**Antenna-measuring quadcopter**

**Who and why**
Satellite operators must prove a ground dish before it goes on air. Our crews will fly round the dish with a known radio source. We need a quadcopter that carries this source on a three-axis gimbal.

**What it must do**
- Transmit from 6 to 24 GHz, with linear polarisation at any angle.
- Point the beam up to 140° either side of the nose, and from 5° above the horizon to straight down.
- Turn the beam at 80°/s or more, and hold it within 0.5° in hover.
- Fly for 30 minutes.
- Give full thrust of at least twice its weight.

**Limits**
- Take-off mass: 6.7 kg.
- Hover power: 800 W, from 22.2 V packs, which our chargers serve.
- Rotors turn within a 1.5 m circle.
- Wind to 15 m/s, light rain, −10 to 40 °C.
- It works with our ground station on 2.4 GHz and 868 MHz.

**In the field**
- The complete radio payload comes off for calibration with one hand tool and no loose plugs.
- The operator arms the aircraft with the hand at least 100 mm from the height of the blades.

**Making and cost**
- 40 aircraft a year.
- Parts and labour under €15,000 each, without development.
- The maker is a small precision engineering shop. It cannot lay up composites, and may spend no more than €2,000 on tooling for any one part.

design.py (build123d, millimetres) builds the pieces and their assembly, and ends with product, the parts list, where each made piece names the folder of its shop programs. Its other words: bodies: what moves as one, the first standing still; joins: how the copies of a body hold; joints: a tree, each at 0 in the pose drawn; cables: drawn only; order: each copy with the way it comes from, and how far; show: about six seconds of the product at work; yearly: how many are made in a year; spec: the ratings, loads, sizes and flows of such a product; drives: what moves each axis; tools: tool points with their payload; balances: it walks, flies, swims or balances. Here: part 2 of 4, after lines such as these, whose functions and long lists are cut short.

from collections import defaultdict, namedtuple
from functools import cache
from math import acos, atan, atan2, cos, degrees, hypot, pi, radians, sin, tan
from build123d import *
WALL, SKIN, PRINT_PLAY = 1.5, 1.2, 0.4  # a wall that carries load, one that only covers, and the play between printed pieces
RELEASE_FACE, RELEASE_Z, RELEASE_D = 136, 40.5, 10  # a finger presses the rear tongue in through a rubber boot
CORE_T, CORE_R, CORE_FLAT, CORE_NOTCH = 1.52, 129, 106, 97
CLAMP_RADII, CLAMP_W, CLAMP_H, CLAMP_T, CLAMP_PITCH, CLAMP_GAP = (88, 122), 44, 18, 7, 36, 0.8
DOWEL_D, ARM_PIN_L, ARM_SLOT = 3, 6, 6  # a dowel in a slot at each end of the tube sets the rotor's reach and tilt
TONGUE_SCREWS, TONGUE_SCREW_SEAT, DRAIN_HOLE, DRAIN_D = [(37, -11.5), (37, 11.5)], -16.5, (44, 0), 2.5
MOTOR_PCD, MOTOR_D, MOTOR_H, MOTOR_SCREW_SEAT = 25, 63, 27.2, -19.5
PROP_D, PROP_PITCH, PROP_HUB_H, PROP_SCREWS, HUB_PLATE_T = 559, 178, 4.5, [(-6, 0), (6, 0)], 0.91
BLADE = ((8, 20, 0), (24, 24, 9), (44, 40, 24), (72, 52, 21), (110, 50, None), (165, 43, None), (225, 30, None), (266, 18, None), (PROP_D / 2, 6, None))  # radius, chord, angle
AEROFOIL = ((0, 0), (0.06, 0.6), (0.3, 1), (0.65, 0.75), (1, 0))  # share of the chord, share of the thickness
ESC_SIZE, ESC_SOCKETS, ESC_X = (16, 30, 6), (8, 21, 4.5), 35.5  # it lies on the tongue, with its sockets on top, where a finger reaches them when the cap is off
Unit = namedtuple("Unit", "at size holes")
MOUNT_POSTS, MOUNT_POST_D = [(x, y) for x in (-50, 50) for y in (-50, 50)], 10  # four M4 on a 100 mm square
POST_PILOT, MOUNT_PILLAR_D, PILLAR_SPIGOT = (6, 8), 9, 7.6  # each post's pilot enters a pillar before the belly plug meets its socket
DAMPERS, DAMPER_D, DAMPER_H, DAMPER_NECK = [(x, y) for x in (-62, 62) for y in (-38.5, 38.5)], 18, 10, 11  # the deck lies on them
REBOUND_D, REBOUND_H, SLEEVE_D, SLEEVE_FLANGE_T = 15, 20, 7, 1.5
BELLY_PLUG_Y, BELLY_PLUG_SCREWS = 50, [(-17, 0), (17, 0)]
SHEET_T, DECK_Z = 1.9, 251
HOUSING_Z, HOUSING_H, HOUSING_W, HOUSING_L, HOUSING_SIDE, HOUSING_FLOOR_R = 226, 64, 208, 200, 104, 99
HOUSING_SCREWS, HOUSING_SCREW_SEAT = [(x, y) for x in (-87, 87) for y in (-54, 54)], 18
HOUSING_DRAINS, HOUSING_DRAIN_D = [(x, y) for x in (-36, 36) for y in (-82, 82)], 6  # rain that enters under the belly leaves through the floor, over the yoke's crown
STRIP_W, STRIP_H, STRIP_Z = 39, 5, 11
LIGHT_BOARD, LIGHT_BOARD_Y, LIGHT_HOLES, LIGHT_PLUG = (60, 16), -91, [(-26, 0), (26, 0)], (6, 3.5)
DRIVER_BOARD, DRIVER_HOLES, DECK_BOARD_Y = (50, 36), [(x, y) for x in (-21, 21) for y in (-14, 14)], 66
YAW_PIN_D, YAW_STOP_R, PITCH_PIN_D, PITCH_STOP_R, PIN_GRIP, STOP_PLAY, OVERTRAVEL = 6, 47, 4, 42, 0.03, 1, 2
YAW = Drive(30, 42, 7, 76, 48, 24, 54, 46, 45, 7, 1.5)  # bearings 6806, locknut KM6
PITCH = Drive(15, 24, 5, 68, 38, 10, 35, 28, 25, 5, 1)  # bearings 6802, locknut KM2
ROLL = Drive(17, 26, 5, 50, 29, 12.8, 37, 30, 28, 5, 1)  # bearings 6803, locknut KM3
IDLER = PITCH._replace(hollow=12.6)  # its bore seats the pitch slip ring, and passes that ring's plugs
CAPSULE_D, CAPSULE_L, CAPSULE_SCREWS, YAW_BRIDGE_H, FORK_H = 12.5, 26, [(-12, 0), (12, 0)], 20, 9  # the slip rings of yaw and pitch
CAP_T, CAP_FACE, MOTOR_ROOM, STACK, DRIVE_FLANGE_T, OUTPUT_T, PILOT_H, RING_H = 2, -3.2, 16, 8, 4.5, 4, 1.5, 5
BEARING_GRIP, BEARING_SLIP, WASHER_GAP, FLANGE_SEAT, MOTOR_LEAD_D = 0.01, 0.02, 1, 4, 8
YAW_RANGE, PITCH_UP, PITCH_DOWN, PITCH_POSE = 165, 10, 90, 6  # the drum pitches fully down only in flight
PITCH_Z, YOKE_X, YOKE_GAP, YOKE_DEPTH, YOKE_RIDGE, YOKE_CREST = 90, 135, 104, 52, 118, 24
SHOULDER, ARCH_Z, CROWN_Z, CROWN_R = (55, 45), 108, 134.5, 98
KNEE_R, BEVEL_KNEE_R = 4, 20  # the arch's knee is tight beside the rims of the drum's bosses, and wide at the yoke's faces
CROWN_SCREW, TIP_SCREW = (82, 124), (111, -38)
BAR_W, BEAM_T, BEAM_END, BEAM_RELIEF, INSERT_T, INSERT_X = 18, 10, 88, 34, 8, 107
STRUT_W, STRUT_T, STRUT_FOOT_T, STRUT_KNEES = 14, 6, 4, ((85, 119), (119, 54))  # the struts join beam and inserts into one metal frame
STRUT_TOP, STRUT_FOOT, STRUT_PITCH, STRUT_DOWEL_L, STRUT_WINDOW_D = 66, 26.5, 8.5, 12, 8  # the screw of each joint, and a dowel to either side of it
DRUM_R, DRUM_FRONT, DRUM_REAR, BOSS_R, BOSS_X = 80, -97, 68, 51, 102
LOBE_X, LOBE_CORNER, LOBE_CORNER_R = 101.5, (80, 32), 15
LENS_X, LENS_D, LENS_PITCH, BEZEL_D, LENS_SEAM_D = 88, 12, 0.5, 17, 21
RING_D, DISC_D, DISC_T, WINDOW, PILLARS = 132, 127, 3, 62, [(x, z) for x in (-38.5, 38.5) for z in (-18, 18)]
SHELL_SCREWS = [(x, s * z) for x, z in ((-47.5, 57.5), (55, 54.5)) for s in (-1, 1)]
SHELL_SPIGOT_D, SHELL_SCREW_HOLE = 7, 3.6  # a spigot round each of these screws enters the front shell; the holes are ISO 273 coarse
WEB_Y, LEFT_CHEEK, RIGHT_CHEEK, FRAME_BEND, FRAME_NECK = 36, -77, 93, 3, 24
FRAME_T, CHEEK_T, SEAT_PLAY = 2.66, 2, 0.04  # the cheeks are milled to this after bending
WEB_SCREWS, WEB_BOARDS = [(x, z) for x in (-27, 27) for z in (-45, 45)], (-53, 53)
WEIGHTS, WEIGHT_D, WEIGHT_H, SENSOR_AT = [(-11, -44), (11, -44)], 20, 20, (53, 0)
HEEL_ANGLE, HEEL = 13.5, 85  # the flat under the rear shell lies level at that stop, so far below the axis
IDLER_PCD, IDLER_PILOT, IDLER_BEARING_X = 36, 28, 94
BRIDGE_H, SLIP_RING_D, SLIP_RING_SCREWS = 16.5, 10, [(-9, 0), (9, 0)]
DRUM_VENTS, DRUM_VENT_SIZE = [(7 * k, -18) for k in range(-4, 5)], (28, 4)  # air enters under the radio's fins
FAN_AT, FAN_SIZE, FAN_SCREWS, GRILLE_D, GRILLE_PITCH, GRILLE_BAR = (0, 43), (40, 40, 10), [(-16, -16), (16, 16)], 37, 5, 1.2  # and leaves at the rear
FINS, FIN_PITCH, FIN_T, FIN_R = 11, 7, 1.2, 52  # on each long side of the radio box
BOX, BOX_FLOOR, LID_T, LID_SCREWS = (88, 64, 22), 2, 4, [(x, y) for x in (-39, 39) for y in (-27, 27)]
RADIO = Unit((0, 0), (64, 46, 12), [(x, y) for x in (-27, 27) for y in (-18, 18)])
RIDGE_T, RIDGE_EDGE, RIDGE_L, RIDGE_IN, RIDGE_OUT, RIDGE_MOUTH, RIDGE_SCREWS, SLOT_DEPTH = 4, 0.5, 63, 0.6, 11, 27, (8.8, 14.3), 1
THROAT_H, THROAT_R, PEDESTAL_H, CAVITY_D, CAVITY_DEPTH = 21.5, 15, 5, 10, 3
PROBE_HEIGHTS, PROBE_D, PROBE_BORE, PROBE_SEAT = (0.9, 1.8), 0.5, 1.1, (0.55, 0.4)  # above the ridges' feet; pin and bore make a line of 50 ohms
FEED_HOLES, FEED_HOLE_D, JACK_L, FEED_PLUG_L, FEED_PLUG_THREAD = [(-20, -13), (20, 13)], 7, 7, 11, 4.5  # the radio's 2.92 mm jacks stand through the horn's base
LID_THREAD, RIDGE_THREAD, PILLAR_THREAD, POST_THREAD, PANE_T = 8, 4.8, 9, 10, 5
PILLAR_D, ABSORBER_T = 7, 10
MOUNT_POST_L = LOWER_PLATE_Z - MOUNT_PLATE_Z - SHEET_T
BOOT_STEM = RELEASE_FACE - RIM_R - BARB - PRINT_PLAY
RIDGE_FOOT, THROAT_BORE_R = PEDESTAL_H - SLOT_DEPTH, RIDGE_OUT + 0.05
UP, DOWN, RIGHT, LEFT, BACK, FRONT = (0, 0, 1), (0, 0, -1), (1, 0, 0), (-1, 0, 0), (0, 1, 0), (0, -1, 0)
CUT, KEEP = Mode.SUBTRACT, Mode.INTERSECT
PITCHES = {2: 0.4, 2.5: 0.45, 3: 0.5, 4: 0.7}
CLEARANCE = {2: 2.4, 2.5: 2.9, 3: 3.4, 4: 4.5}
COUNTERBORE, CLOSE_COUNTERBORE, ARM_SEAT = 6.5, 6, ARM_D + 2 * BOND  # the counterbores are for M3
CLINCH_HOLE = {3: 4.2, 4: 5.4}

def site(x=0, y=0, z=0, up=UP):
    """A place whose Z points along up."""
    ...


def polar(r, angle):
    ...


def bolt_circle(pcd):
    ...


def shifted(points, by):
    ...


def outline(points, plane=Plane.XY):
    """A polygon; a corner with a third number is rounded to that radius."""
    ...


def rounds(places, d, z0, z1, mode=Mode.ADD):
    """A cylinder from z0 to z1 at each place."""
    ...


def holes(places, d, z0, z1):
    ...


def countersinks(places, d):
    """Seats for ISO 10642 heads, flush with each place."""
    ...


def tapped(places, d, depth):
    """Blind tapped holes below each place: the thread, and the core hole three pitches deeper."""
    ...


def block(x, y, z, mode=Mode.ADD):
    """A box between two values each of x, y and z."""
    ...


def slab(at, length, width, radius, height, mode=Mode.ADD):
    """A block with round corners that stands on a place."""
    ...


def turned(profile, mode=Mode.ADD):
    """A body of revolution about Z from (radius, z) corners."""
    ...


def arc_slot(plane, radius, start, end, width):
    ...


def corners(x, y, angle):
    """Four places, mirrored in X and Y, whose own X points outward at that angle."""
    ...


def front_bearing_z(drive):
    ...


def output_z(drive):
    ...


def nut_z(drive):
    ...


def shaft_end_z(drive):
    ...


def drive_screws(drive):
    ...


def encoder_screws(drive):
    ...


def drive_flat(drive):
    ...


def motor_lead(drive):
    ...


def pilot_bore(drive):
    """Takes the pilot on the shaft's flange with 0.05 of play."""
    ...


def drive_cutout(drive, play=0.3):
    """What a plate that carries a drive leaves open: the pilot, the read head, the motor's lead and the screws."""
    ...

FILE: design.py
def housing_profile(drive):
    seat, bore, floor, front = (drive.outer - BEARING_GRIP) / 2, drive.stator / 2 + 0.025, CAP_FACE - MOTOR_ROOM, front_bearing_z(drive)
    wall, rim, shoulder, flange = drive.stator / 2 + WALL, drive.stator / 2 + 8, CAP_FACE - (MOTOR_ROOM + STACK) / 2, -CAP_T - DRIVE_FLANGE_T
    return [(bore + 0.3, -CAP_T), (rim - 0.3, -CAP_T), (rim, -CAP_T - 0.3), (rim, flange + 0.3), (rim - 0.3, flange), (wall, flange), (wall, floor - 0.3), (wall - 1.5, floor - 1.8),
            (seat + 2.5, floor - 1.8), (seat + 2.5, front - 0.5), (seat + 2, front - 1), (seat - 1.2, front - 1), (seat - 1.2, front), (seat, front), (seat, floor - 0.4), (seat + 0.4, floor),
            (bore - 1.5, floor), (bore - 1.5, shoulder), (bore, shoulder), (bore, -CAP_T - 0.3)]


def cap_profile(drive):
    seat, spigot, rim, back = (drive.outer + BEARING_SLIP) / 2, drive.stator / 2, drive.stator / 2 + 8, CAP_FACE + drive.width + WASHER_GAP
    return [(seat - 2, back + 1), (seat + 2, back + 1), (seat + 2.5, back + 0.5), (seat + 2.5, 0), (rim - 0.3, 0), (rim, -0.3), (rim, -CAP_T), (spigot, -CAP_T), (spigot, CAP_FACE + 0.3),
            (spigot - 0.3, CAP_FACE), (seat + 0.4, CAP_FACE), (seat, CAP_FACE + 0.4), (seat, back), (seat - 2, back)]


def output_flange_profile(drive, face):
    """From the bore round the pilot and the flange to the shoulder behind it."""
    bore, pilot, rim, back = drive.hollow / 2, drive.bore / 2 + 1, drive.flange / 2, face + OUTPUT_T
    return [(bore, face - PILOT_H + 0.5), (bore + 0.5, face - PILOT_H), (pilot - 0.4, face - PILOT_H), (pilot, face - PILOT_H + 0.4), (pilot, face), (rim - 0.3, face), (rim, face + 0.3),
            (rim, back - 0.3), (rim - 0.3, back), (drive.bore / 2 + 1.3, back)]


def thread_relief(drive):
    """From, to and diameter."""
    return (nut_z(drive) - 0.5 - (2.5 if drive.thread > 1 else 2), nut_z(drive) - 0.5, drive.bore - 1.5 * drive.thread)


def shaft_profile(drive):
    r, end, front = drive.bore / 2, shaft_end_z(drive), front_bearing_z(drive)
    return output_flange_profile(drive, output_z(drive)) + [(r + 1.3, front), (r, front), (r, end - 0.7 * drive.thread), (r - 0.7 * drive.thread, end), (drive.hollow / 2 + 0.3, end), (drive.hollow / 2, end - 0.3)]


@cache
def drive_housing(drive):
    with BuildPart() as housing:
        turned(housing_profile(drive))
        Box(2 * drive_flat(drive), 2 * drive_flat(drive), 100, mode=KEEP)
        holes(drive_screws(drive), 3, -CAP_T - DRIVE_FLANGE_T, 0)
    return housing.part


@cache
def drive_cap(drive):
    with BuildPart() as cap:
        turned(cap_profile(drive))
        Box(2 * drive_flat(drive), 2 * drive_flat(drive), 100, mode=KEEP)
        holes(drive_screws(drive), CLEARANCE[3], CAP_FACE, 0)
        holes(encoder_screws(drive), 2, CAP_FACE, 0)
        holes([motor_lead(drive)], MOTOR_LEAD_D, CAP_FACE, 0)
    return cap.part


@cache
def drive_shaft(drive):
    start, end, d = thread_relief(drive)
    with BuildPart() as shaft:
        turned(shaft_profile(drive))
        turned([(d / 2, start), (drive.bore, start), (drive.bore, end), (d / 2, end)], CUT)
        holes(bolt_circle(drive.pcd), 3, output_z(drive), output_z(drive) + OUTPUT_T)
    return shaft.part


def make_yaw_housing():
    return drive_housing(YAW)


def make_yaw_cap():
    return drive_cap(YAW)


def make_yaw_shaft():
    return drive_shaft(YAW)


def make_pitch_housing():
    return drive_housing(PITCH)


def make_pitch_cap():
    return drive_cap(PITCH)


def make_pitch_shaft():
    return drive_shaft(PITCH)


def make_roll_housing():
    return drive_housing(ROLL)


def make_roll_cap():
    return drive_cap(ROLL)


def make_roll_shaft():
    return drive_shaft(ROLL)


def idler_stub_profile():
    r, shoulder = (PITCH.bore - BEARING_SLIP) / 2, INSERT_X - IDLER_BEARING_X - PITCH.width
    end = shoulder + PITCH.width + 1
    return output_flange_profile(IDLER, 0) + [(IDLER.bore / 2 + 1.3, shoulder), (r, shoulder), (r, end - 0.4), (r - 0.4, end), (IDLER.hollow / 2 + 0.3, end), (IDLER.hollow / 2, end - 0.3)]


@cache
def make_idler_stub():
    """The right-hand pitch pivot, hollow for the slip ring. It has the pitch shaft's flange."""
    with BuildPart() as stub:
        turned(idler_stub_profile())
        holes(bolt_circle(PITCH.pcd), 3, 0, OUTPUT_T)
    return stub.part


def idler_housing_profile():
    seat, pilot, rim = (PITCH.outer + BEARING_SLIP) / 2, IDLER_PILOT / 2, IDLER_PCD / 2 + 4
    return [(seat, -PILOT_H), (pilot - 0.4, -PILOT_H), (pilot, 0.4 - PILOT_H), (pilot, 0), (rim - 0.3, 0), (rim, 0.3), (rim, DRIVE_FLANGE_T - 0.3), (rim - 0.3, DRIVE_FLANGE_T), (pilot, DRIVE_FLANGE_T),
            (pilot, 6.7), (pilot - 0.3, 7), (seat + 0.5, 7), (seat, 6.5)]


@cache
def make_idler_housing():
    """The idler bearing's outer ring floats in this bore."""
    with BuildPart() as housing:
        turned(idler_housing_profile())
        holes(bolt_circle(IDLER_PCD), 3, 0, DRIVE_FLANGE_T)
    return housing.part


# ---------------------------------------------------------------- Payload mount and control housing


def mount_post_profile():
    r, pilot, top = MOUNT_POST_D / 2, POST_PILOT[0] / 2, MOUNT_POST_L + POST_PILOT[1]
    return [(0, 0), (r - 0.4, 0), (r, 0.4), (r, MOUNT_POST_L - 0.3), (r - 0.3, MOUNT_POST_L), (pilot, MOUNT_POST_L), (pilot, top - 1.5), (pilot - 0.6, top), (0, top)]


@cache
def make_mount_post():
    top = MOUNT_POST_L + POST_PILOT[1]
    with BuildPart() as post:
        turned(mount_post_profile())
        holes([(0, 0)], 4 - PITCHES[4], 0, top)
        holes([site(up=DOWN), site(z=top)], 4, -POST_THREAD, 0)
    return post.part


MOUNT_PILLAR_H = 2 * CLAMP_H + CORE_T + 0.5


def mount_pillar_profile():
    r, spigot, seat, bore, shoulder = MOUNT_PILLAR_D / 2, PILLAR_SPIGOT / 2, POST_PILOT[0] / 2 + 0.1, CLEARANCE[4] / 2, 2 * CLAMP_H - 0.2
    low, floor = 0.1 - CORE_T, POST_PILOT[1] - 1
    return [(seat + 0.3, low), (spigot, low), (spigot, 0), (r, 0), (r, shoulder), (spigot, shoulder), (spigot, MOUNT_PILLAR_H - 0.3), (spigot - 0.3, MOUNT_PILLAR_H), (bore, MOUNT_PILLAR_H), (bore, floor), (seat, floor), (seat, low + 0.5)]


@cache
def make_mount_pillar():
    """Stands captive between the core plates, and leads a payload screw past the wiring: its head lies on top, in plain sight."""
    with BuildPart() as pillar:
        turned(mount_pillar_profile())
    return pillar.part


SLEEVE_L = SLEEVE_FLANGE_T + DAMPER_H + SHEET_T + REBOUND_H


def damper_sleeve_profile():
    bore, r, rim = CLEARANCE[4] / 2, SLEEVE_D / 2, DAMPER_D / 2 + 0.5
    return [(bore, 0), (rim - 0.3, 0), (rim, 0.3), (rim, SLEEVE_FLANGE_T), (r, SLEEVE_FLANGE_T), (r, SLEEVE_L - 0.5), (r - 0.3, SLEEVE_L), (bore, SLEEVE_L)]


@cache
def make_damper_sleeve():
    """Bolted through to the mount plate. Its flange carries a damper, and is wider than the deck's hole: without any rubber the payload still can't drop."""
    with BuildPart() as sleeve:
        turned(damper_sleeve_profile())
    return sleeve.part


@cache
def make_mount_plate():
    """Open toward the front, over the yaw driver's plugs."""
    with BuildPart() as plate:
        with BuildSketch() as sketch:
            RectangleRounded(142, 116, 18)
            RectangleRounded(112, 84, 24, mode=CUT)
            Rectangle(82, 116, align=(Align.CENTER, Align.MAX), mode=CUT)
            fillet([v for v in sketch.vertices() if abs(abs(v.X) - 41) < 0.01], 3)
        extrude(amount=SHEET_T)
        slab(Pos(0, BELLY_PLUG_Y), 20, 7, 3, SHEET_T, CUT)
        holes(MOUNT_POSTS, CLEARANCE[4], 0, SHEET_T)
        holes(DAMPERS, CLINCH_HOLE[4], 0, SHEET_T)
        holes(shifted(BELLY_PLUG_SCREWS, (0, BELLY_PLUG_Y)), CLEARANCE[3], 0, SHEET_T)
    return plate.part


DECK_STANDOFFS = [p for side in (-1, 1) for p in shifted(DRIVER_HOLES, (0, side * DECK_BOARD_Y))]


@cache
def make_deck():
    """Lies on the dampers, and carries the yaw drive, the boards and the control housing."""
    reach, angle = hypot(*HOUSING_SCREWS[-1]), degrees(atan2(HOUSING_SCREWS[-1][1], HOUSING_SCREWS[-1][0]))
    with BuildPart() as deck:
        with BuildSketch() as sketch:
            Circle(YAW.stator / 2 + 11)
            RectangleRounded(54, 2 * DECK_BOARD_Y + 40, 6)
            for turn in (angle, -angle):
                SlotCenterToCenter(2 * reach, 15, rotation=turn)
            fillet([v for v in sketch.vertices() if abs(hypot(v.X, v.Y) - YAW.stator / 2 - 11) < 0.01 and abs(v.Y) > 1], 3)
            with Locations(*DAMPERS):
                Circle(DAMPER_D / 2 + 3)
            add(drive_cutout(YAW), mode=CUT)
            with Locations((0, DECK_BOARD_Y), (0, -DECK_BOARD_Y)):
                RectangleRounded(30, 28, 5, mode=CUT)
        extrude(amount=SHEET_T)
        holes(DAMPERS, DAMPER_NECK, 0, SHEET_T)
        holes(HOUSING_SCREWS, CLINCH_HOLE[4], 0, SHEET_T)
        holes(DECK_STANDOFFS, CLINCH_HOLE[3], 0, SHEET_T)
    return deck.part


@cache
def housing_body(wall):
    x, y, side = HOUSING_W / 2 - wall, HOUSING_L / 2 - wall, HOUSING_SIDE / 2 - wall / 2
    with BuildPart() as body:
        with BuildSketch(Plane.XY.offset(wall)) as plan:
            with BuildLine():
                for s in (-1, 1):
                    ThreePointArc((-x, s * side), (0, s * y), (x, s * side))
                    Line((s * x, -side), (s * x, side))
            make_face()
            fillet(plan.vertices(), 22 - wall)
        extrude(amount=HOUSING_H - wall)
        floor = HOUSING_FLOOR_R - 0.5 * wall
        turned([(0, wall), (floor, wall, 2), (floor + 20, wall + 28), (floor + 20, HOUSING_H), (0, HOUSING_H)], KEEP)
    return body.part


def strip_outline(play):
    with BuildSketch(Plane.XZ.offset(HOUSING_L / 2 + 1)) as sketch:
        with Locations((0, STRIP_Z)):
            SlotOverall(STRIP_W + play, STRIP_H + play)
    return sketch.sketch


@cache
def make_control_housing():
    """The origin is the middle of its floor. The neck below makes a labyrinth with the yoke's crown."""
    light_screws = [site(x, LIGHT_BOARD_Y, STRIP_Z + z, FRONT) for x, z in LIGHT_HOLES]
    with BuildPart() as room:
        add(housing_body(SKIN))
        holes(HOUSING_SCREWS, 12.5, 0, DECK_Z - HOUSING_Z)
        for place, (x, y) in zip(corners(*HOUSING_SCREWS[-1], 45), HOUSING_SCREWS):
            with Locations(place):
                block((0, 16), (-1, 1), (0, DECK_Z - HOUSING_Z - 1), CUT)
        holes(light_screws, 7, 0, 9)
        turned([(YAW_STOP_R - 5.5, 0), (YAW_STOP_R + 5.5, 0), (YAW_STOP_R + 5.5, 5.7), (YAW_STOP_R - 5.5, 5.7)], CUT)
    with BuildPart() as housing:
        add(housing_body(0))
        add(room.part, mode=CUT)
        turned([(32, 0), (32, -5.5), (38, -5.5), (38, -4.2), (34, -4.2), (34, 0)])
        holes([(0, 0)], 64, 0, SKIN)
        holes(HOUSING_DRAINS, HOUSING_DRAIN_D, 0, SKIN)
        extrude(arc_slot(Plane.XY, YAW_STOP_R, -YAW_RANGE - OVERTRAVEL, YAW_RANGE + OVERTRAVEL, YAW_PIN_D + 2 * STOP_PLAY), 4.5, mode=CUT)
        holes(HOUSING_SCREWS, CLEARANCE[4], 0, DECK_Z - HOUSING_Z)
        holes(HOUSING_SCREWS, 9.5, 0, HOUSING_SCREW_SEAT)
        holes(light_screws, 3, 0, 4.5)
        extrude(strip_outline(PRINT_PLAY), -6, mode=CUT)
    return housing.part


@cache
def make_light_strip():
    """Follows the housing's wall, and is bonded in from inside against its flange."""
    with BuildPart() as flange:
        extrude(strip_outline(4), -8)
        add(housing_body(SKIN), mode=KEEP)
        block((-STRIP_W, STRIP_W), (4.5 - HOUSING_L / 2, 0), (0, HOUSING_H), CUT)
    with BuildPart() as strip:
        extrude(strip_outline(0), -5.5)
        add(housing_body(0), mode=KEEP)
        add(flange.part)
    return strip.part


# ---------------------------------------------------------------- Yoke


def yoke_section(wall, z):
    """Level section through the front half of the right leg."""
    x, y = YOKE_X - wall, wall - YOKE_DEPTH
    return outline([(SHOULDER[0], 0), (SHOULDER[0], y), (YOKE_RIDGE - 0.55 * wall, y, 6 - wall), (x, 0.3 * wall - YOKE_CREST, 24 - wall), (x, 0)], Plane.XY.offset(z))


def yoke_opening(y, x, knee, radius, top_x, top, wall):
    x, knee, top_x, top = x + wall, knee + 0.4 * wall, top_x + 0.4 * wall, top + wall
    return outline([(-x, -70), (x, -70), (x, knee, radius + wall), (top_x, top, 24 + wall), (-top_x, top, 24 + wall), (-x, knee, radius + wall)], Plane.XZ.offset(-y))


@cache
def yoke_body(wall):
    """The front half of the yoke as a solid, smaller by wall."""
    crown = ((CROWN_Z - wall, CROWN_R, CROWN_R), (126, CROWN_R + 1, CROWN_R), (114, 103, 95), (100, 110, 78), (86, 114, 44))
    opening = ((1, YOKE_GAP, 52, KNEE_R, 44, ARCH_Z), (-41, YOKE_GAP, 52, KNEE_R, 44, ARCH_Z),
               (-YOKE_DEPTH - 1, 114, 57, BEVEL_KNEE_R, 58, ARCH_Z + 1.5), (-CROWN_R - 3, 114, 70, BEVEL_KNEE_R, 58, ARCH_Z + 15))
    with BuildPart() as leg:
        extrude(yoke_section(wall, 0), SHOULDER[1])
        revolve(yoke_section(wall, 0), Axis.X, 90)
        revolve(yoke_section(wall, SHOULDER[1]), Axis((SHOULDER[0], 0, SHOULDER[1]), FRONT), 90)
        mirror(about=Plane.YZ)
    with BuildPart() as body:
        for z, a, b in crown:
            with BuildSketch(Plane.XY.offset(z).rotated((0, 0, 90))):
                Ellipse(b - wall, a - wall)
        loft()
        split(bisect_by=Plane.XZ)
        add(leg.part)
        loft([yoke_opening(*row, wall) for row in opening], ruled=True, mode=CUT)
    return body.part


def yoke_lap(z):
    """Reaches behind the other shell, and leads rain from the seam down past the pivot"""
    x = YOKE_X - SKIN
    return outline([(x - 1.4, -3), (x + 0.5, -3), (x + 0.5, 0), (x - PRINT_PLAY, 0), (x - PRINT_PLAY, 3), (x - 1.4, 3)], Plane.XY.offset(z))

@cache
def make_yoke_shell():
    """Covers the yoke's frame. Front and rear shell are one piece. Four recessed screws hold each to the crown beam and the tip inserts."""
    screws = [site(s * x, -BAR_W / 2, z, FRONT) for x, z in (CROWN_SCREW, TIP_SCREW) for s in (-1, 1)]
    beam_top = CROWN_SCREW[1] + BEAM_T / 2
    with BuildPart() as room:
        add(yoke_body(SKIN))
        holes(screws, 11.8, 0, CROWN_R)
        # ribs that cradle the beam, with a notch for the harness, and one that holds the harness
        for s in (-1, 1):
            block((s * (YOKE_X - 13), s * YOKE_X), (-12, 0), (38, 41), CUT)
            block((s * (YOKE_X - 9.5), s * (YOKE_X - SKIN)), (-3.6, 0), (38, 41))
            block((s * 40.5, s * 42), (-CROWN_R, -4), (ARCH_Z, CROWN_Z), CUT)
            block((s * 39, s * 42), (-20, -4), (ARCH_Z, CROWN_Z), CUT)
            block((s * 39, s * 42), (-BAR_W / 2 - 0.2, 0), (beam_top - BEAM_T - 0.2, beam_top + 0.2))
            block((s * 39, s * 42), (-15, 0), (ARCH_Z + 2.5, beam_top - BEAM_T))
    with BuildPart() as shell:
        add(yoke_body(0))
        add(room.part, mode=CUT)
        extrude(yoke_lap(-12), SHOULDER[1] + 12)
        revolve(yoke_lap(SHOULDER[1]), Axis((SHOULDER[0], 0, SHOULDER[1]), FRONT), 44)
        holes(screws, CLEARANCE[4], 0, 3)
        holes(screws, 8.4, 3, CROWN_R)
        holes([(0, 0)], 70, CROWN_Z - WALL, CROWN_Z)
        holes([(YAW_STOP_R, 0), (-YAW_STOP_R, 0)], YAW_PIN_D + 2 * PRINT_PLAY, CROWN_Z - WALL, CROWN_Z)
        holes([(s * (INSERT_X + 4), 0) for s in (-1, 1)], DRAIN_D, -YOKE_DEPTH - 1, 4 - YOKE_DEPTH)  # drains
        holes([site(up=RIGHT)], PITCH.flange + 1, -INSERT_X, INSERT_X)
        holes([site(0, 0, PITCH_STOP_R, RIGHT)], PITCH_PIN_D + 2 * PRINT_PLAY, -INSERT_X, INSERT_X)
    return shell.part


def dowels(screw):
    return (screw - STRUT_PITCH, screw + STRUT_PITCH)


def strut_windows():
    """Where the lightening holes enter a strut's slanted outer face."""
    (x0, z0), (x1, z1) = STRUT_KNEES
    return [site(x0 + (x1 - x0) * k / 7, 0, z0 + (z1 - z0) * k / 7, (z0 - z1, 0, x1 - x0)) for k in range(2, 7)]


def strut_side():
    (x0, z0), (x1, z1) = STRUT_KNEES
    slope, start, low = (x1 - x0) / (z0 - z1), STRUT_TOP - STRUT_PITCH - 4.5, STRUT_FOOT - STRUT_PITCH - 4.5
    inner, face = x0 - STRUT_T * hypot(1, slope), x1 - STRUT_FOOT_T
    return outline([(start, z0), (x0, z0, 3), (x1, z1, 8), (x1, low), (face, low), (face, z0 - (face - inner) / slope), (inner + STRUT_T * slope, z0 - STRUT_T, 5), (start, z0 - STRUT_T)], Plane.XZ)


@cache
def make_yoke_strut():
    """From under the crown beam to the outer face of a tip insert. The origin is the yoke's."""
    (_, top), (outer, _) = STRUT_KNEES
    with BuildPart() as strut:
        extrude(strut_side(), STRUT_W / 2, both=True)
        holes([(STRUT_TOP, 0)], 4, top - STRUT_T, top)
        holes([(x, 0) for x in dowels(STRUT_TOP)], DOWEL_D - PIN_GRIP, top - STRUT_T, top)
        holes([site(outer, 0, STRUT_FOOT, RIGHT)], CLEARANCE[4], -STRUT_FOOT_T, 0)
        holes([site(outer, 0, z, RIGHT) for z in dowels(STRUT_FOOT)], DOWEL_D + BEARING_SLIP, -STRUT_FOOT_T, 0)
        holes(strut_windows(), STRUT_WINDOW_D, -STRUT_T - 0.5, 0)
    return strut.part


@cache
def make_crown_beam():
    """Joins the yaw shaft to the struts and the shells. The origin is the middle of its top."""
    hub = YAW.flange / 2 + 1
    with BuildPart() as beam:
        with BuildSketch() as sketch:
            Circle(hub)
            RectangleRounded(2 * BEAM_END, BAR_W, 1.5)
            fillet([v for v in sketch.vertices() if abs(hypot(v.X, v.Y) - hub) < 0.01], 5)
            Circle(pilot_bore(YAW) / 2, mode=CUT)
        extrude(amount=-BEAM_T)
        block((-BEAM_RELIEF, BEAM_RELIEF), (-hub, hub), (-BEAM_T, -FLANGE_SEAT), CUT)
        holes(bolt_circle(YAW.pcd), CLEARANCE[3], -BEAM_T, 0)
        holes([(YAW_STOP_R, 0)], YAW_PIN_D - PIN_GRIP, -BEAM_T, 0)
        holes([(s * STRUT_TOP, 0) for s in (-1, 1)], CLEARANCE[4], -BEAM_T, 0)
        holes([(s * x, 0) for s in (-1, 1) for x in dowels(STRUT_TOP)], DOWEL_D + BEARING_SLIP, -BEAM_T, 0)
        holes([site(s * CROWN_SCREW[0], 0, -BEAM_T / 2, BACK) for s in (-1, 1)], 4, -BAR_W, BAR_W)
    return beam.part


@cache
def make_tip_insert():
    """Joins a pitch pivot to a strut and the shells. The origin is on the pitch axis, on the inner face, with Y up."""
    hub, low, high = PITCH.flange / 2 + 1.5, TIP_SCREW[1] - 6, PITCH_STOP_R + 5
    with BuildPart() as insert:
        with BuildSketch() as sketch:
            Circle(hub)
            with Locations((0, (low + high) / 2)):
                RectangleRounded(BAR_W, high - low, 2)
            fillet([v for v in sketch.vertices() if abs(hypot(v.X, v.Y) - hub) < 0.01 and abs(v.Y) > 1], 5)
            Circle(pilot_bore(PITCH) / 2, mode=CUT)
            with Locations((0, -24)):
                RectangleRounded(12, 16, 4, mode=CUT)
        extrude(amount=INSERT_T)
        holes(bolt_circle(PITCH.pcd), CLEARANCE[3], 0, INSERT_T)
        holes(bolt_circle(PITCH.pcd), CLOSE_COUNTERBORE, FLANGE_SEAT, INSERT_T)
        holes([(0, PITCH_STOP_R)], PITCH_PIN_D - PIN_GRIP, 0, INSERT_T)
        holes([(0, STRUT_FOOT)], 4, 0, INSERT_T)
        holes([(0, y) for y in dowels(STRUT_FOOT)], DOWEL_D + BEARING_SLIP, 0, INSERT_T)
        tapped([site(x, y, INSERT_T) for x, y in CAPSULE_SCREWS], 2, RIDGE_THREAD)
        holes([site(0, TIP_SCREW[1], INSERT_T / 2, RIGHT)], 4, -BAR_W, BAR_W)
    return insert.part


# ---------------------------------------------------------------- Drum


def drum_outline(wall):
    """The round drum with its camera lobe: arcs and their tangents."""
    cx, cz = LOBE_CORNER
    flank = degrees(atan2(cz, cx) + acos((DRUM_R - LOBE_CORNER_R) / hypot(cx, cz)))
    gap = LOBE_X - LOBE_CORNER_R - cx
    cheek = degrees(2 * atan(gap / cz))
    on_drum, on_flank, on_cheek = polar(DRUM_R - wall, flank), *(shifted([polar(LOBE_CORNER_R - wall, a)], LOBE_CORNER)[0] for a in (flank, cheek))
    with BuildSketch(Plane.XZ.offset(-DRUM_FRONT - wall)) as sketch:
        with BuildLine():
            ThreePointArc(on_drum, (wall - DRUM_R, 0), (on_drum[0], -on_drum[1]))
            ThreePointArc(on_cheek, (LOBE_X - wall, 0), (on_cheek[0], -on_cheek[1]))
            for s in (-1, 1):
                Line((on_drum[0], s * on_drum[1]), (on_flank[0], s * on_flank[1]))
                RadiusArc((on_flank[0], s * on_flank[1]), (on_cheek[0], s * on_cheek[1]), s * (LOBE_CORNER_R - wall))
        make_face()
    return sketch.sketch


@cache
def drum_body(wall, rear):
    """One half of the drum as a solid, smaller by wall. The rear's corners are turned off, so that it swings up into the yoke."""
    with BuildPart() as body:
        extrude(drum_outline(wall), DRUM_FRONT - DRUM_REAR + 2 * wall)
        fillet(body.faces().sort_by(Axis.Y)[0].edges(), 5 - wall)
        fillet(body.faces().sort_by(Axis.Y)[-1].edges(), 12 - wall)
        if rear:
            low, high = BOSS_R - 4 - 1.4 * wall, BOSS_R + 61 - 1.4 * wall
            revolve(outline([(-105, 0), (105, 0), (105, low), (35, high), (-35, high), (-105, low)], Plane.XY.rotated((180, 0, 0))), Axis.X, mode=KEEP)
            with Locations(Rot(HEEL_ANGLE, 0, 0)):
                block((-DRUM_R, DRUM_R), (0, 2 * DRUM_REAR), (wall - HEEL, -2 * HEEL), CUT)
        rounds([site(up=RIGHT)], 2 * (BOSS_R - wall), wall - BOSS_X, BOSS_X - wall)
        split(bisect_by=Plane.XZ, keep=Keep.BOTTOM if rear else Keep.TOP)
    return body.part


def stop_pads():
    for s in (-1, 1):
        revolve(outline([(s * (BOSS_X - 5.4), PITCH_STOP_R - 4.5), (s * BOSS_X, PITCH_STOP_R - 4.5), (s * BOSS_X, PITCH_STOP_R + 4.5), (s * (BOSS_X - 5.4), PITCH_STOP_R + 4.5)]), Axis.X, mode=CUT)


def pivot_openings():
    """Holes for both pitch pivots, and the grooves in which the stop pins run."""
    holes([site(up=LEFT)], PITCH.outer + 6, BOSS_X - 3, BOSS_X)
    holes([site(up=RIGHT)], PITCH.outer + 1.5, BOSS_X - 3, BOSS_X)
    for x in (-BOSS_X, BOSS_X - 4.2):
        extrude(arc_slot(Plane.YZ.offset(x), PITCH_STOP_R, 90 - PITCH_DOWN - OVERTRAVEL, 90 + PITCH_UP + OVERTRAVEL, PITCH_PIN_D + 2 * STOP_PLAY), 4.2, mode=CUT)


@cache
def make_drum_front():
    screws = [site(x, 0, z, FRONT) for x, z in SHELL_SCREWS]
    face, lens = site(0, DRUM_FRONT, 0, BACK), site(LENS_X, DRUM_FRONT, 0, BACK)
    port = Plane.XZ * Location((78, -33, -DRUM_FRONT), -20)
    with BuildPart() as room:
        add(drum_body(SKIN, False))
        holes(screws, 11, 0, 12)
        stop_pads()
        slab(port * Pos(0, 0, -2.5), 9, 26, 2, 2.5, CUT)
        add(lens * make_ring(BEZEL_D + 0.5, LENS_SEAM_D + 2, 0, SKIN + 0.6), mode=CUT)
    with BuildPart() as shell:
        add(drum_body(0, False))
        add(room.part, mode=CUT)
        pivot_openings()
        holes([face], RING_D + PRINT_PLAY, 0, SKIN)
        holes([lens], LENS_D + 2 + PRINT_PLAY, 0, SKIN)
        add(lens * make_ring(LENS_SEAM_D - 1.6, LENS_SEAM_D, 0, 0.5), mode=CUT)
        slab(port * Pos(0, 0, -1), 5, 22, 1.5, 1, CUT)
        holes(screws, SHELL_SPIGOT_D + 2 * PRINT_PLAY, 0, 1.7)
        holes(screws, 4, 0, 9)
        with BuildSketch(Plane.XY.offset(-DRUM_R)):
            with Locations(*DRUM_VENTS):
                SlotOverall(*DRUM_VENT_SIZE, rotation=90)
        extrude(amount=9, mode=CUT)
    return shell.part


@cache
def make_drum_rear():
    """Screwed to the drum frame."""
    screws = [site(x, 0, z, BACK) for x, z in SHELL_SCREWS]
    feet = [site(x, WEB_Y + FRAME_T, z, BACK) for x, z in WEB_SCREWS]
    with BuildPart() as room:
        add(drum_body(SKIN, True))
        holes(screws, 11, 0, 12)
        holes(screws + feet, 9, 0, DRUM_REAR)
        stop_pads()
    with BuildPart() as shell:
        add(drum_body(0, True))
        add(room.part, mode=CUT)
        pivot_openings()
        rounds(screws, SHELL_SPIGOT_D, -1.5, 0)
        holes(screws, SHELL_SCREW_HOLE, -2, 4)
        holes(feet, CLEARANCE[3], -2, 4)
        holes(screws + feet, COUNTERBORE, 4, DRUM_REAR)
        with BuildSketch(Plane.XZ.offset(-DRUM_REAR) * Pos(*FAN_AT)):
            Circle(GRILLE_D / 2)
            with GridLocations(GRILLE_PITCH, 0, 6, 1):
                Rectangle(GRILLE_BAR, GRILLE_D, mode=CUT)
            with Locations(*FAN_SCREWS):
                Circle(CLEARANCE[3] / 2)
        extrude(amount=SKIN, mode=CUT)
    return shell.part


BEND_LINES = (LEFT_CHEEK + CHEEK_T + FRAME_BEND, RIGHT_CHEEK - CHEEK_T - FRAME_BEND)


def frame_web():
    """The flat of the web, in X and Z of the drum."""
    left, right = BEND_LINES
    half = [(right, FRAME_NECK), (76, FRAME_NECK, 4), (35, 53, 8), (-35, 53, 8), (left, FRAME_NECK + 2), (left, FRAME_NECK)]
    with BuildSketch() as sketch:
        add(outline(half + [(p[0], -p[1], *p[2:]) for p in half[::-1]]))
        add(drive_cutout(ROLL), mode=CUT)
        with Locations(*WEB_SCREWS, *WEIGHTS, *web_standoffs()):
            Circle(CLINCH_HOLE[3] / 2, mode=CUT)
        with Locations(*shifted([(0, -9), (0, 9)], SENSOR_AT)):
            Circle(CLEARANCE[3] / 2, mode=CUT)
        with Locations((WEB_BOARDS[0], 0)):
            RectangleRounded(20, 30, 5, mode=CUT)
    return sketch.sketch


def web_standoffs():
    return [(at + z, x) for at in WEB_BOARDS for x, z in DRIVER_HOLES]


def frame_cheek(left, play=SEAT_PLAY):
    """The flat of a cheek, in Y and Z of the drum, with that play round the pilot."""
    reach = WEB_Y - FRAME_BEND
    with BuildSketch() as sketch:
        if left:
            Circle(PITCH.stator / 2 + 9)
            with Locations((reach - 1.5, 0)):
                Rectangle(40, 100, align=(Align.MIN, Align.CENTER), mode=CUT)
        else:
            Circle(FRAME_NECK)
        Rectangle(reach, 2 * FRAME_NECK, align=(Align.MIN, Align.CENTER))
        if left:
            add(drive_cutout(PITCH, play), mode=CUT)
        else:
            Circle((IDLER_PILOT + play) / 2, mode=CUT)
            with Locations(*bolt_circle(IDLER_PCD)):
                Circle(CLEARANCE[3] / 2, mode=CUT)
    return sketch.sketch


@cache
def make_drum_frame():
    """A bent channel: its web carries the roll drive, its cheeks the pitch drive and the idler. After bending, both cheeks are milled parallel, and their pilots are bored."""
    with BuildPart() as frame:
        extrude(Plane.XZ.offset(-WEB_Y - FRAME_T) * frame_web(), FRAME_T)
        extrude(Plane.YZ.offset(LEFT_CHEEK) * frame_cheek(True), CHEEK_T)
        extrude(Plane.YZ.offset(RIGHT_CHEEK - CHEEK_T) * frame_cheek(False), CHEEK_T)
        for x, side in zip(BEND_LINES, (Align.MAX, Align.MIN)):
            with BuildSketch():
                with Locations((x, WEB_Y - FRAME_BEND)):
                    Circle(FRAME_BEND + FRAME_T)
                    Circle(FRAME_BEND, mode=CUT)
                    Rectangle(FRAME_BEND + CHEEK_T, 10, align=(side, Align.MIN), mode=KEEP)
            extrude(amount=FRAME_NECK, both=True)
    return frame.part


BRIDGE_SEAT, FORK_SEAT = 3, 5.5  # under the screws' heads


def bridge(feet, height, arm, hub, bore, seat, pilots=()):
    """Two feet on a pair of a drive's screws, and an arm across the axis."""
    with BuildPart() as part:
        rounds(feet, 9.6, 0, height)
        with BuildSketch(Plane.XY.offset(height - arm)):
            SlotCenterToCenter(2 * hypot(*feet[0]), 10, rotation=45)
            Circle(hub)
        extrude(amount=arm)
        holes([(0, 0)], bore, 0, height)
        holes(feet, CLEARANCE[3], 0, height)
        holes(feet, COUNTERBORE, seat, height)
        for pilot in pilots:
            holes([pilot], 1.7, 0, height)
    return part.part


@cache
def make_slip_ring_bridge():
    """Holds the roll slip ring's body in the shaft's bore."""
    return bridge(drive_screws(ROLL)[::2], BRIDGE_H, 5, 12.5, SLIP_RING_D + PRINT_PLAY, BRIDGE_SEAT, SLIP_RING_SCREWS)


@cache
def make_yaw_bridge():
    """Holds the yaw slip ring's body in the shaft's bore. The ring's screws end within its arm, clear of the shaft."""
    return bridge(drive_screws(YAW)[::2], YAW_BRIDGE_H, 4.5, 15.5, CAPSULE_D + PRINT_PLAY, BRIDGE_SEAT, CAPSULE_SCREWS)


@cache
def make_pitch_bridge():
    """Turns the pitch slip ring's rotor with the drum, through a soft sleeve."""
    return bridge(bolt_circle(IDLER_PCD)[::2], FORK_H, 5.5, 9, ROLL.hollow, FORK_SEAT)


def trim_weight_profile():
    r = WEIGHT_D / 2
    return [(CLEARANCE[3] / 2, 0), (r - 0.5, 0), (r, 0.5), (r, WEIGHT_H - 0.5), (r - 0.5, WEIGHT_H), (CLEARANCE[3] / 2, WEIGHT_H)]


@cache
def make_trim_weight():
    with BuildPart() as weight:
        turned(trim_weight_profile())
    return weight.part


def box_plan():
    """The box seen along the beam, before the gaps between its fins are cut."""
    with BuildSketch() as sketch:
        Circle(FIN_R)
        Rectangle((FINS - 1) * FIN_PITCH + FIN_T, 2 * FIN_R, mode=KEEP)
        RectangleRounded(*BOX[:2], 5)
        fillet([v for v in sketch.vertices() if abs(abs(v.Y) - BOX[1] / 2) < 0.01 and abs(v.X) < FINS * FIN_PITCH / 2], 3)
    return sketch.sketch


def fin_gaps():
    with BuildSketch() as sketch:
        for k in range(FINS - 1):
            x = (k + 1 - FINS / 2) * FIN_PITCH
            length = (FIN_R**2 - (abs(x) - FIN_PITCH / 2) ** 2) ** 0.5 + FIN_PITCH / 2 - BOX[1] / 2
            with Locations(*[(x, s * (BOX[1] + length) / 2) for s in (-1, 1)]):
                SlotOverall(length, FIN_PITCH - FIN_T, rotation=90)
    return sketch.sketch


@cache
def make_radio_box():
    """Roll carrier, radio shield and heat sink in one: 0.034 m2 in the fan's draught take 12 W at about 20 K. The origin is on the roll shaft's flange, with Z along the beam."""
    length, width, height = BOX
    with BuildPart() as box:
        extrude(box_plan(), height)
        extrude(fin_gaps(), height, mode=CUT)
        with BuildSketch(Plane.XY.offset(BOX_FLOOR)) as room:
            Rectangle(length - 2 * WALL, width - 2 * WALL)
            with Locations(*LID_SCREWS):
                Rectangle(8, 8, mode=CUT)
            fillet([v for v in room.vertices() if abs(v.X) > length / 2 - 2 or abs(v.Y) > width / 2 - 2], 3.5)
            fillet([v for v in room.vertices() if (abs(v.X), abs(v.Y)) == (LID_SCREWS[-1][0] - 4, LID_SCREWS[-1][1] - 4)], 3.5)
        extrude(amount=height, mode=CUT)
        holes([(0, 0)], pilot_bore(ROLL), 0, BOX_FLOOR)
        holes(bolt_circle(ROLL.pcd), CLEARANCE[3], 0, BOX_FLOOR)
        tapped([site(x, y, height) for x, y in LID_SCREWS], 3, LID_THREAD)
    return box.part


def ridge_slot(turn):
    with BuildSketch(Plane.XY.offset(LID_T + PEDESTAL_H)) as sketch:
        RectangleRounded(2 * RIDGE_OUT + 4.2, RIDGE_T + 0.05, 1.9, rotation=turn)
    return sketch.sketch


@cache
def make_horn_base():
    """Lid of the radio box and heat spreader of the radio. Its pedestal centres the throat, and holds the horn's back cavity."""
    with BuildPart() as base:
        slab(Pos(), BOX[0], BOX[1], 5, LID_T)
        rounds([(0, 0)], 2 * RIDGE_OUT, 0, LID_T + PEDESTAL_H)
        for turn in (0, 90):
            extrude(ridge_slot(turn), -SLOT_DEPTH, mode=CUT)
        holes([(0, 0)], CAVITY_D, LID_T + RIDGE_FOOT - CAVITY_DEPTH, LID_T + PEDESTAL_H)
        holes(LID_SCREWS + PILLARS + RADIO.holes, CLEARANCE[3], 0, LID_T)
        countersinks([site(x, y, 0, DOWN) for x, y in PILLARS], 3)
        holes(FEED_HOLES, FEED_HOLE_D, 0, LID_T)
    return base.part


RIDGE_STRAIGHT = THROAT_H - RIDGE_FOOT + 1
RIDGE_BACK = (THROAT_BORE_R**2 - RIDGE_T**2 / 4) ** 0.5  # the screws draw both back edges against the throat
RIDGE_CURVE = ((RIDGE_MOUTH - RIDGE_IN) ** 2 + (RIDGE_L - RIDGE_STRAIGHT) ** 2) / (2 * (RIDGE_MOUTH - RIDGE_IN))
RIDGE_BEVEL, BEVEL_SWEEP = (RIDGE_T - RIDGE_EDGE) / 2, 70


def ridge_side():
    with BuildSketch() as sketch:
        with BuildLine():
            Polyline((RIDGE_IN, RIDGE_STRAIGHT), (RIDGE_IN, 0), (RIDGE_BACK, 0), (RIDGE_BACK, RIDGE_STRAIGHT))
            TangentArc((RIDGE_IN, RIDGE_STRAIGHT), (RIDGE_MOUTH, RIDGE_L), tangent=(0, 1))
            TangentArc((RIDGE_BACK, RIDGE_STRAIGHT), (RIDGE_MOUTH + 3.5, RIDGE_L - 5), tangent=(0, 1))
            Line((RIDGE_MOUTH, RIDGE_L), (RIDGE_MOUTH + 3.5, RIDGE_L - 5))
        make_face()
        fillet(sketch.vertices().sort_by(Axis.Y)[-2:], 1.5)
    return sketch.sketch


@cache
def horn_ridge(probe_height=None):
    """X runs out from the beam's axis and Y along it. A probe passes through a fed ridge and crosses the gap; its sprung tip centres in a seat of the plain one opposite."""
    with BuildPart() as ridge:
        extrude(ridge_side(), RIDGE_T / 2, both=True)
        for s in (-1, 1):
            wedge = [(RIDGE_IN - 0.2, s * (RIDGE_EDGE / 2 - 0.2)), (RIDGE_IN + RIDGE_BEVEL + 1, s * (RIDGE_T / 2 + 1)), (RIDGE_IN - 0.2, s * (RIDGE_T / 2 + 1))]
            extrude(outline(wedge, Plane.XZ.offset(-RIDGE_STRAIGHT)), RIDGE_STRAIGHT, dir=FRONT, mode=CUT)
            revolve(outline(wedge, Plane.XZ.offset(-RIDGE_STRAIGHT)), Axis((RIDGE_IN + RIDGE_CURVE, RIDGE_STRAIGHT, 0), DOWN), BEVEL_SWEEP, mode=CUT)
        tapped([site(RIDGE_BACK, y, 0, RIGHT) for y in RIDGE_SCREWS], 2, RIDGE_THREAD)
        if probe_height:
            holes([site(0, probe_height, 0, RIGHT)], PROBE_BORE, 0, RIDGE_OUT)
        else:
            holes([site(RIDGE_IN, height, 0, RIGHT) for height in PROBE_HEIGHTS], PROBE_SEAT[0], 0, PROBE_SEAT[1])
    return ridge.part


def make_plain_ridge():
    return horn_ridge()


def make_low_fed_ridge():
    return horn_ridge(PROBE_HEIGHTS[0])


def make_high_fed_ridge():
    return horn_ridge(PROBE_HEIGHTS[1])


def throat_profile():
    return [(THROAT_BORE_R + 0.3, 0), (THROAT_R, 0), (THROAT_R, THROAT_H - 0.4), (THROAT_R - 0.4, THROAT_H), (THROAT_BORE_R, THROAT_H), (THROAT_BORE_R, 0.3)]


PROBES = [site(0, 0, RIDGE_FOOT + height, side) for height, side in zip(PROBE_HEIGHTS, (LEFT, BACK))]
THROAT_SCREWS = [site(*polar(THROAT_R, angle), RIDGE_FOOT + height, (*polar(1, angle), 0)) for angle in (0, 90, 180, 270) for height in RIDGE_SCREWS]


@cache
def make_horn_throat():
    with BuildPart() as throat:
        turned(throat_profile())
        holes(PROBES, 4, 0, THROAT_R)
        holes(THROAT_SCREWS, CLEARANCE[2], RIDGE_OUT - THROAT_R - 1, 0)
        countersinks(THROAT_SCREWS, 2)
    return throat.part


BOX_Y = WEB_Y + output_z(ROLL)
PILLAR_L = BOX_Y - BOX[2] - LID_T - DRUM_FRONT - DISC_T


def pillar_profile():
    r = PILLAR_D / 2
    return [(0, 0), (r - 0.3, 0), (r, 0.3), (r, PILLAR_L - 0.3), (r - 0.3, PILLAR_L), (0, PILLAR_L)]


@cache
def make_pillar():
    with BuildPart() as pillar:
        turned(pillar_profile())
        tapped([site(up=DOWN), site(z=PILLAR_L)], 3, PILLAR_THREAD)
    return pillar.part


@cache
def make_face_disc():
    """Turns with the horn. The window's corners are round as the cutter leaves them"""
    with BuildPart() as disc:
        rounds([(0, 0)], DISC_D, 0, DISC_T)
        slab(Pos(), WINDOW + 0.2, WINDOW + 0.2, 1.3, DISC_T, CUT)
        holes(PILLARS, CLEARANCE[3], 0, DISC_T)
        countersinks([site(x, y, DISC_T) for x, y in PILLARS], 3)
    return disc.part


@cache
def make_window():
    """Closed-cell PMI foam, of permittivity 1.07: it reflects under 4% of the wave's amplitude."""
    with BuildPart() as window:
        slab(Pos(), WINDOW, WINDOW, 1.3, PANE_T)
    return window.part


@cache
def make_absorber():
    with BuildPart() as collar:
        rounds([(0, 0)], DISC_D - 7, 0, ABSORBER_T)
        slab(Pos(), 86, WINDOW + 6, 6, ABSORBER_T, CUT)
    return collar.part


def face_ring_profile():
    r, bore, lip = RING_D / 2, DISC_D / 2 + 1, -DISC_T - 1.2
    return [(bore, 0), (r - 0.3, 0), (r, -0.3), (r, -SKIN), (r + 2.5, -SKIN), (r + 2.5, lip - 1.2), (bore - 2.6, lip - 1.2), (bore - 2.6, lip), (bore, lip)]


@cache
def make_face_ring():
    """The bright line round the face disc. Its lip behind the disc is the roll joint's labyrinth."""
    with BuildPart() as ring:
        turned(face_ring_profile())
    return ring.part


def bezel_profile(bore=LENS_D / 2):
    r, spigot, back = BEZEL_D / 2, LENS_D / 2 + 1, PRINT_PLAY - SKIN
    return [(bore, back), (spigot, back), (spigot, 0), (r, 0), (r, 1.2), (r - 0.8, 2), (LENS_D / 2 + 0.4, 2), (bore, 1.6 - LENS_D / 2 + bore)]


@cache
def make_lens_bezel():
    """A nut on the lens barrel (S-mount, M12 x 0.5), which draws the camera against the shell."""
    with BuildPart() as bezel:
        turned(bezel_profile())
    return bezel.part


# ---------------------------------------------------------------- Bought parts


@cache
def make_screw(standard, d, length):
    """ISO 4762, 7380, 10642 and 4026, and a tapping screw. The origin is under the head, or on top of a flush one."""
    r, key = d / 2, {2: 1.5, 3: 2.5, 4: 3}.get(d, 1.5)
    shank = [(0, -length), (r - 0.12 * d, -length), (r, 0.12 * d - length)]
    if standard == "ISO4762":
        rim = {2: 1.9, 3: 2.75, 4: 3.5}[d]
        head = [(r, 0), (rim, 0), (rim, 0.9 * d), (rim - 0.1 * d, d), (0, d)]
    elif standard == "ISO7380":
        head, key = [(r, 0), (0.95 * d, 0), (0.95 * d, 0.08 * d), (0.75 * d, 0.36 * d), (0.42 * d, 0.55 * d), (0, 0.55 * d)], key - 0.5
    elif standard == "ISO10642":
        head, key = [(r, -0.62 * d), (1.12 * d, 0), (0, 0)], key - 0.4
    elif standard == "ISO4026":
        head, key = [(r, 0), (0, 0)], 1.5
    else:
        head = [(r, 0), (0.95 * d, 0), (0.95 * d, 0.5 * d), (0.64 * d, 0.82 * d), (0, 0.82 * d)]
    with BuildPart() as screw:
        turned(shank + head)
        with BuildSketch(Plane.XY.offset(head[-1][1])):
            RegularPolygon(key / 2, 6, major_radius=False)
        extrude(amount=-0.4 * d, mode=CUT)
    return screw.part


@cache
def make_ring(bore, outer, z0, z1):
    """Bearing rings, inserts and standoffs."""
    with BuildPart() as ring:
        rounds([(0, 0)], outer, z0, z1)
        holes([(0, 0)], bore, z0, z1)
    return ring.part


@cache
def make_grommet(grommet):
    """The origin is under its flange."""
    bore, seat = grommet.bore / 2, grommet.hole / 2 + 0.02
    with BuildPart() as sleeve:
        turned([(bore, -grommet.length), (seat - 0.3, -grommet.length), (seat, 0.5 - grommet.length), (seat, 0), (seat + 0.8, 0), (seat + 0.8, 0.8), (bore, 0.8, 0.6)])
    return sleeve.part


@cache
def make_release_boot():
    """A thin cone that folds in by 2.5 under a finger, with a stem that presses the tongue or the arming button."""
    seat, stem = RELEASE_D / 2 + 0.02, -BOOT_STEM
    with BuildPart() as boot:
        turned([(0, stem), (1.5, stem), (1.5, 1.7), (4.2, 0.3), (4.2, -1.8), (seat - 0.3, -1.8), (seat, -1.3), (seat, 0), (seat + 0.8, 0), (seat + 0.8, 0.8), (4.4, 0.8), (1.7, 2.2), (0, 2.2)])
    return boot.part


@cache
def make_seal(radius, cord):
    with BuildPart() as seal:
        Torus(radius, cord / 2)
    return seal.part


@cache
def make_nut(d, across, height):
    with BuildPart() as nut:
        with BuildSketch():
            RegularPolygon(across / 2, 6, major_radius=False)
            Circle(d / 2, mode=CUT)
        extrude(amount=height)
    return nut.part


@cache
def make_clinch_nut(d):
    rim, height = {3: (3.15, 1.5), 4: (3.95, 2)}[d]
    with BuildPart() as nut:
        turned([(d / 2, -0.9), (CLINCH_HOLE[d] / 2, -0.9), (CLINCH_HOLE[d] / 2, 0), (rim, 0), (rim, height), (d / 2, height)])
    return nut.part


@cache
def make_pin(d, length):
    r, lead_in = d / 2, d / 10
    with BuildPart() as pin:
        turned([(0, 0), (r - lead_in, 0), (r, lead_in), (r, length - lead_in), (r - lead_in, length), (0, length)])
    return pin.part


def race(drive):
    return drive.bore + 0.32 * (drive.outer - drive.bore)


def make_inner_ring(drive):
    return make_ring(drive.bore, race(drive), 0, drive.width)


def make_outer_ring(drive):
    return make_ring(race(drive) + 0.4, drive.outer, 0, drive.width)


@cache
def make_wave_washer(drive):
    r, t = drive.outer / 2 - 0.2, 0.25
    wave = [(k * (r + 1) / 8, (WASHER_GAP - t + 0.2) * (1 + cos(k * pi / 4)) / 2 - 0.2) for k in range(-8, 9)]
    with BuildPart() as washer:
        with BuildSketch(Plane.XZ):
            with BuildLine():
                for lift in (0, t):
                    Spline(shifted(wave, (0, lift)), tangents=(RIGHT, RIGHT))
                for x, z in (wave[0], wave[-1]):
                    Line((x, z), (x, z + t))
            make_face()
        extrude(amount=r + 1, both=True)
        turned([(r - 1.8, -1), (r, -1), (r, 2), (r - 1.8, 2)], KEEP)
    return washer.part


@cache
def make_locknut(drive):
    r = drive.nut_d / 2
    with BuildPart() as nut:
        turned([(drive.bore / 2, 0), (r - 2, 0), (r, 1.2), (r, drive.nut_h), (drive.bore / 2, drive.nut_h)])
        with PolarLocations(r, 4):
            Box(4, 4, 3 * drive.nut_h, mode=CUT)
    return nut.part


@cache
def make_stator(drive):
    """A toothed stack with a coil on each of its twelve teeth."""
    r, inner = drive.stator / 2, drive.rotor / 2 + 0.5
    with BuildPart() as stator:
        turned([(r - 2, -STACK / 2), (r, -STACK / 2), (r, STACK / 2), (r - 2, STACK / 2)])
        with PolarLocations(inner, 12, start_angle=0):
            block((0, r - inner - 1), (-0.2 * inner, 0.2 * inner), (-STACK / 2, STACK / 2))
            block((1.5, r - inner - 2.6), (-0.25 * inner, 0.25 * inner), (1 - MOTOR_ROOM / 2, MOTOR_ROOM / 2 - 1))
    return stator.part


@cache
def make_rotor(drive):
    """Fourteen surface magnets on a steel ring. Its hub is the spacer between the bearings."""
    bore, hub, r = drive.bore / 2 + 0.025, drive.bore / 2 + 1.3, drive.rotor / 2
    with BuildPart() as rotor:
        half = [(bore, MOTOR_ROOM / 2), (hub, MOTOR_ROOM / 2), (hub, 1.2), (r - 3.5, 1.2), (r - 3.5, STACK / 2), (r, STACK / 2)]
        turned(half + [(x, -z) for x, z in half[::-1]])
        with PolarLocations(r, 14):
            Box(4, 1, STACK, mode=CUT)
    return rotor.part


@cache
def make_encoder_ring(drive):
    bore, hub, r = drive.bore / 2 + 0.025, drive.bore / 2 + 1.3, drive.outer / 2 + 2.5
    with BuildPart() as ring:
        turned([(bore, 0), (hub, 0), (hub, WASHER_GAP + 1.6), (r, WASHER_GAP + 1.6), (r, RING_H), (bore, RING_H)])
    return ring.part


@cache
def make_read_head():
    with BuildPart() as head:
        slab(Pos(), 19, 8, 1.5, 2)
        block((-4.5, 4.5), (-4, 4), (0, 9))
        block((-3.5, 3.5), (-1, 3.5), (9, 10))
        holes([(-7, 0), (7, 0)], CLEARANCE[2], 0, 2)
    return head.part


@cache
def make_slip_ring_body():
    with BuildPart() as body:
        rounds([(0, 0)], 24, 0, 2)
        rounds([(0, 0)], SLIP_RING_D, -17.5, 0)
        holes([(0, 0)], 5.1, -17.5, -10)
        holes(SLIP_RING_SCREWS, 2.5, 0, 2)
    return body.part


@cache
def make_slip_ring_rotor():
    with BuildPart() as rotor:
        rounds([(0, 0)], 5, -24, -10.1)
    return rotor.part


@cache
def make_capsule_body():
    """The slip ring of yaw and pitch. The origin is under its flange."""
    with BuildPart() as body:
        with BuildSketch():
            SlotCenterToCenter(2 * CAPSULE_SCREWS[1][0], 6)
            Circle(8)
        extrude(amount=2)
        rounds([(0, 0)], CAPSULE_D, -CAPSULE_L, 0)
        holes([(0, 0)], 5.1, -CAPSULE_L, 7.5 - CAPSULE_L)
        holes(CAPSULE_SCREWS, 2.5, 0, 2)
    return body.part


@cache
def make_capsule_rotor():
    with BuildPart() as rotor:
        rounds([(0, 0)], 5, -CAPSULE_L - 6.5, 7.4 - CAPSULE_L)
    return rotor.part


@cache
def make_fan():
    """The origin is the middle of its outlet face."""
    width, _, height = FAN_SIZE
    with BuildPart() as fan:
        slab(Pos(), width, width, 3, height)
        holes([(0, 0)], width - 2, 0, height)
        rounds([(0, 0)], 18, 0, height - 1)
        with PolarLocations(0, 2):
            block((-width / 2, width / 2), (-1, 1), (0, 1.5))
        holes([(x, y) for x, _ in FAN_SCREWS for _, y in FAN_SCREWS], 2.4, 0, height)
    return fan.part

@cache
def make_speed_controller():
    """Five bullet sockets and the signal socket lie on top, and open toward the arm."""
    with BuildPart() as controller:
        slab(Pos(), *ESC_SIZE[:2], 2, ESC_SIZE[2])
        slab(Pos(1.5, 0, ESC_SIZE[2]), *ESC_SOCKETS[:2], 1, ESC_SOCKETS[2])
    return controller.part


@cache
def make_motor_stator():
    """Base, bearing tower and wound stator of the outrunner. The origin is the middle of its mounting face."""
    with BuildPart() as stator:
        turned([(3.5, 0), (16, 0), (16, -4), (8, -4), (8, -7), (15, -7), (15, -14), (8, -14), (8, -20.5), (2.03, -20.5), (2.03, -2), (3.5, -2)])
        with PolarLocations(14.5, 12):
            block((0, 11), (-3.4, 3.4), (-16.7, -4.7))
            block((11, 12.4), (-5.4, 5.4), (-15.7, -5.7))
        holes(bolt_circle(MOTOR_PCD), 3, -4, 0)
    return stator.part


@cache
def make_motor_bell():
    """Magnet ring, spoked cone, hub and shaft."""
    r = MOTOR_D / 2
    with BuildPart() as bell:
        turned([(28, -4.5), (r, -4.5), (r, -17.6, 0.8), (16, -MOTOR_H), (2, -MOTOR_H), (2, -MOTOR_H - 8.5, 0.8), (0, -MOTOR_H - 8.5), (0, -1), (3, -1), (3, -1.9), (2, -1.9), (2, -21.2), (14, -21.2), (14, -24.6), (28, -17.2)])
        with BuildSketch(Plane.XY.offset(-MOTOR_H)):
            Circle(r - 2.5)
            Circle(17.5, mode=CUT)
            with PolarLocations(0, 3):
                Rectangle(MOTOR_D, 3.6, mode=CUT)
        extrude(amount=10.5, mode=CUT)
        holes(PROP_SCREWS, 3, -MOTOR_H, -21.2)
    return bell.part


@cache
def make_propeller(clockwise):
    """Two blades. The origin is the top of the hub. Four of one hand could not hold a heading, so there are two of each"""
    hand = -1 if clockwise else 1
    with BuildPart() as blade:
        for radius, chord, angle in BLADE:
            angle = degrees(atan(PROP_PITCH / (2 * pi * radius))) if angle is None else angle
            thick = max(0.9, 4.2 - radius / 55)
            nose = (radius, hand * min(0.38 * chord + 2, 0.5 * chord), min(-2.6 + radius / 20, 1.6))
            with BuildSketch(Plane(nose, x_dir=(0, -hand * cos(radians(angle)), -sin(radians(angle))), z_dir=(-hand, 0, 0))):
                with BuildLine():
                    for side in (0.6, -0.4):
                        Spline([(along * chord, side * full * thick) for along, full in AEROFOIL])
                make_face()
        loft()
    with BuildPart() as propeller:
        rounds([(0, 0)], 26, -PROP_HUB_H, 0)
        with PolarLocations(0, 2):
            add(blade.part)
        holes([(0, 0)], 34, 0, 5)
        holes([(0, 0)], 22, -PROP_HUB_H - 5, -PROP_HUB_H)
        holes([(0, 0)], 4.05, -PROP_HUB_H, 0)
        holes(PROP_SCREWS, 3.2, -PROP_HUB_H, 0)
    return propeller.part


@cache
def make_box(length, width, height, z=0):
    with BuildPart() as box:
        slab(Pos(0, 0, z), length, width, min(2, width / 4), height)
    return box.part


def make_unit(unit, sockets):
    """A cased module with tapped holes in its base and its keyed sockets on top."""
    with BuildPart() as case:
        slab(Pos(), *unit.size[:2], 3, unit.size[2])
        chamfer(case.faces().sort_by(Axis.Z)[-1].edges(), 0.8)
        holes(unit.holes, 3, 0, 7)
        for x, y in sockets:
            block((x - 3.5, x + 3.5), (y - 2.5, y + 2.5), (unit.size[2] - 1, unit.size[2] + 2))
    return case.part


COMPUTER = Unit((0, DECK_BOARD_Y), (56, 40, 11), DRIVER_HOLES)
SENSOR = Unit((0, 0), (20, 26, 8), [(0, -9), (0, 9)])
AUTOPILOT_SOCKETS = [(x, -17) for x in (-36, -28, -20, -12, -4, 4, 12, 20, 28, 36)] + [(x, y) for x in (-34, 34) for y in (0, 10)]


@cache
def make_radio():
    """Its two jacks stand out of its cooling face; supply and data enter on the other side."""
    with BuildPart() as radio:
        add(make_unit(RADIO, [(0, 0)]))
        rounds([(x, -y) for x, y in FEED_HOLES], SMA, -LID_T - JACK_L, 0)
    return radio.part
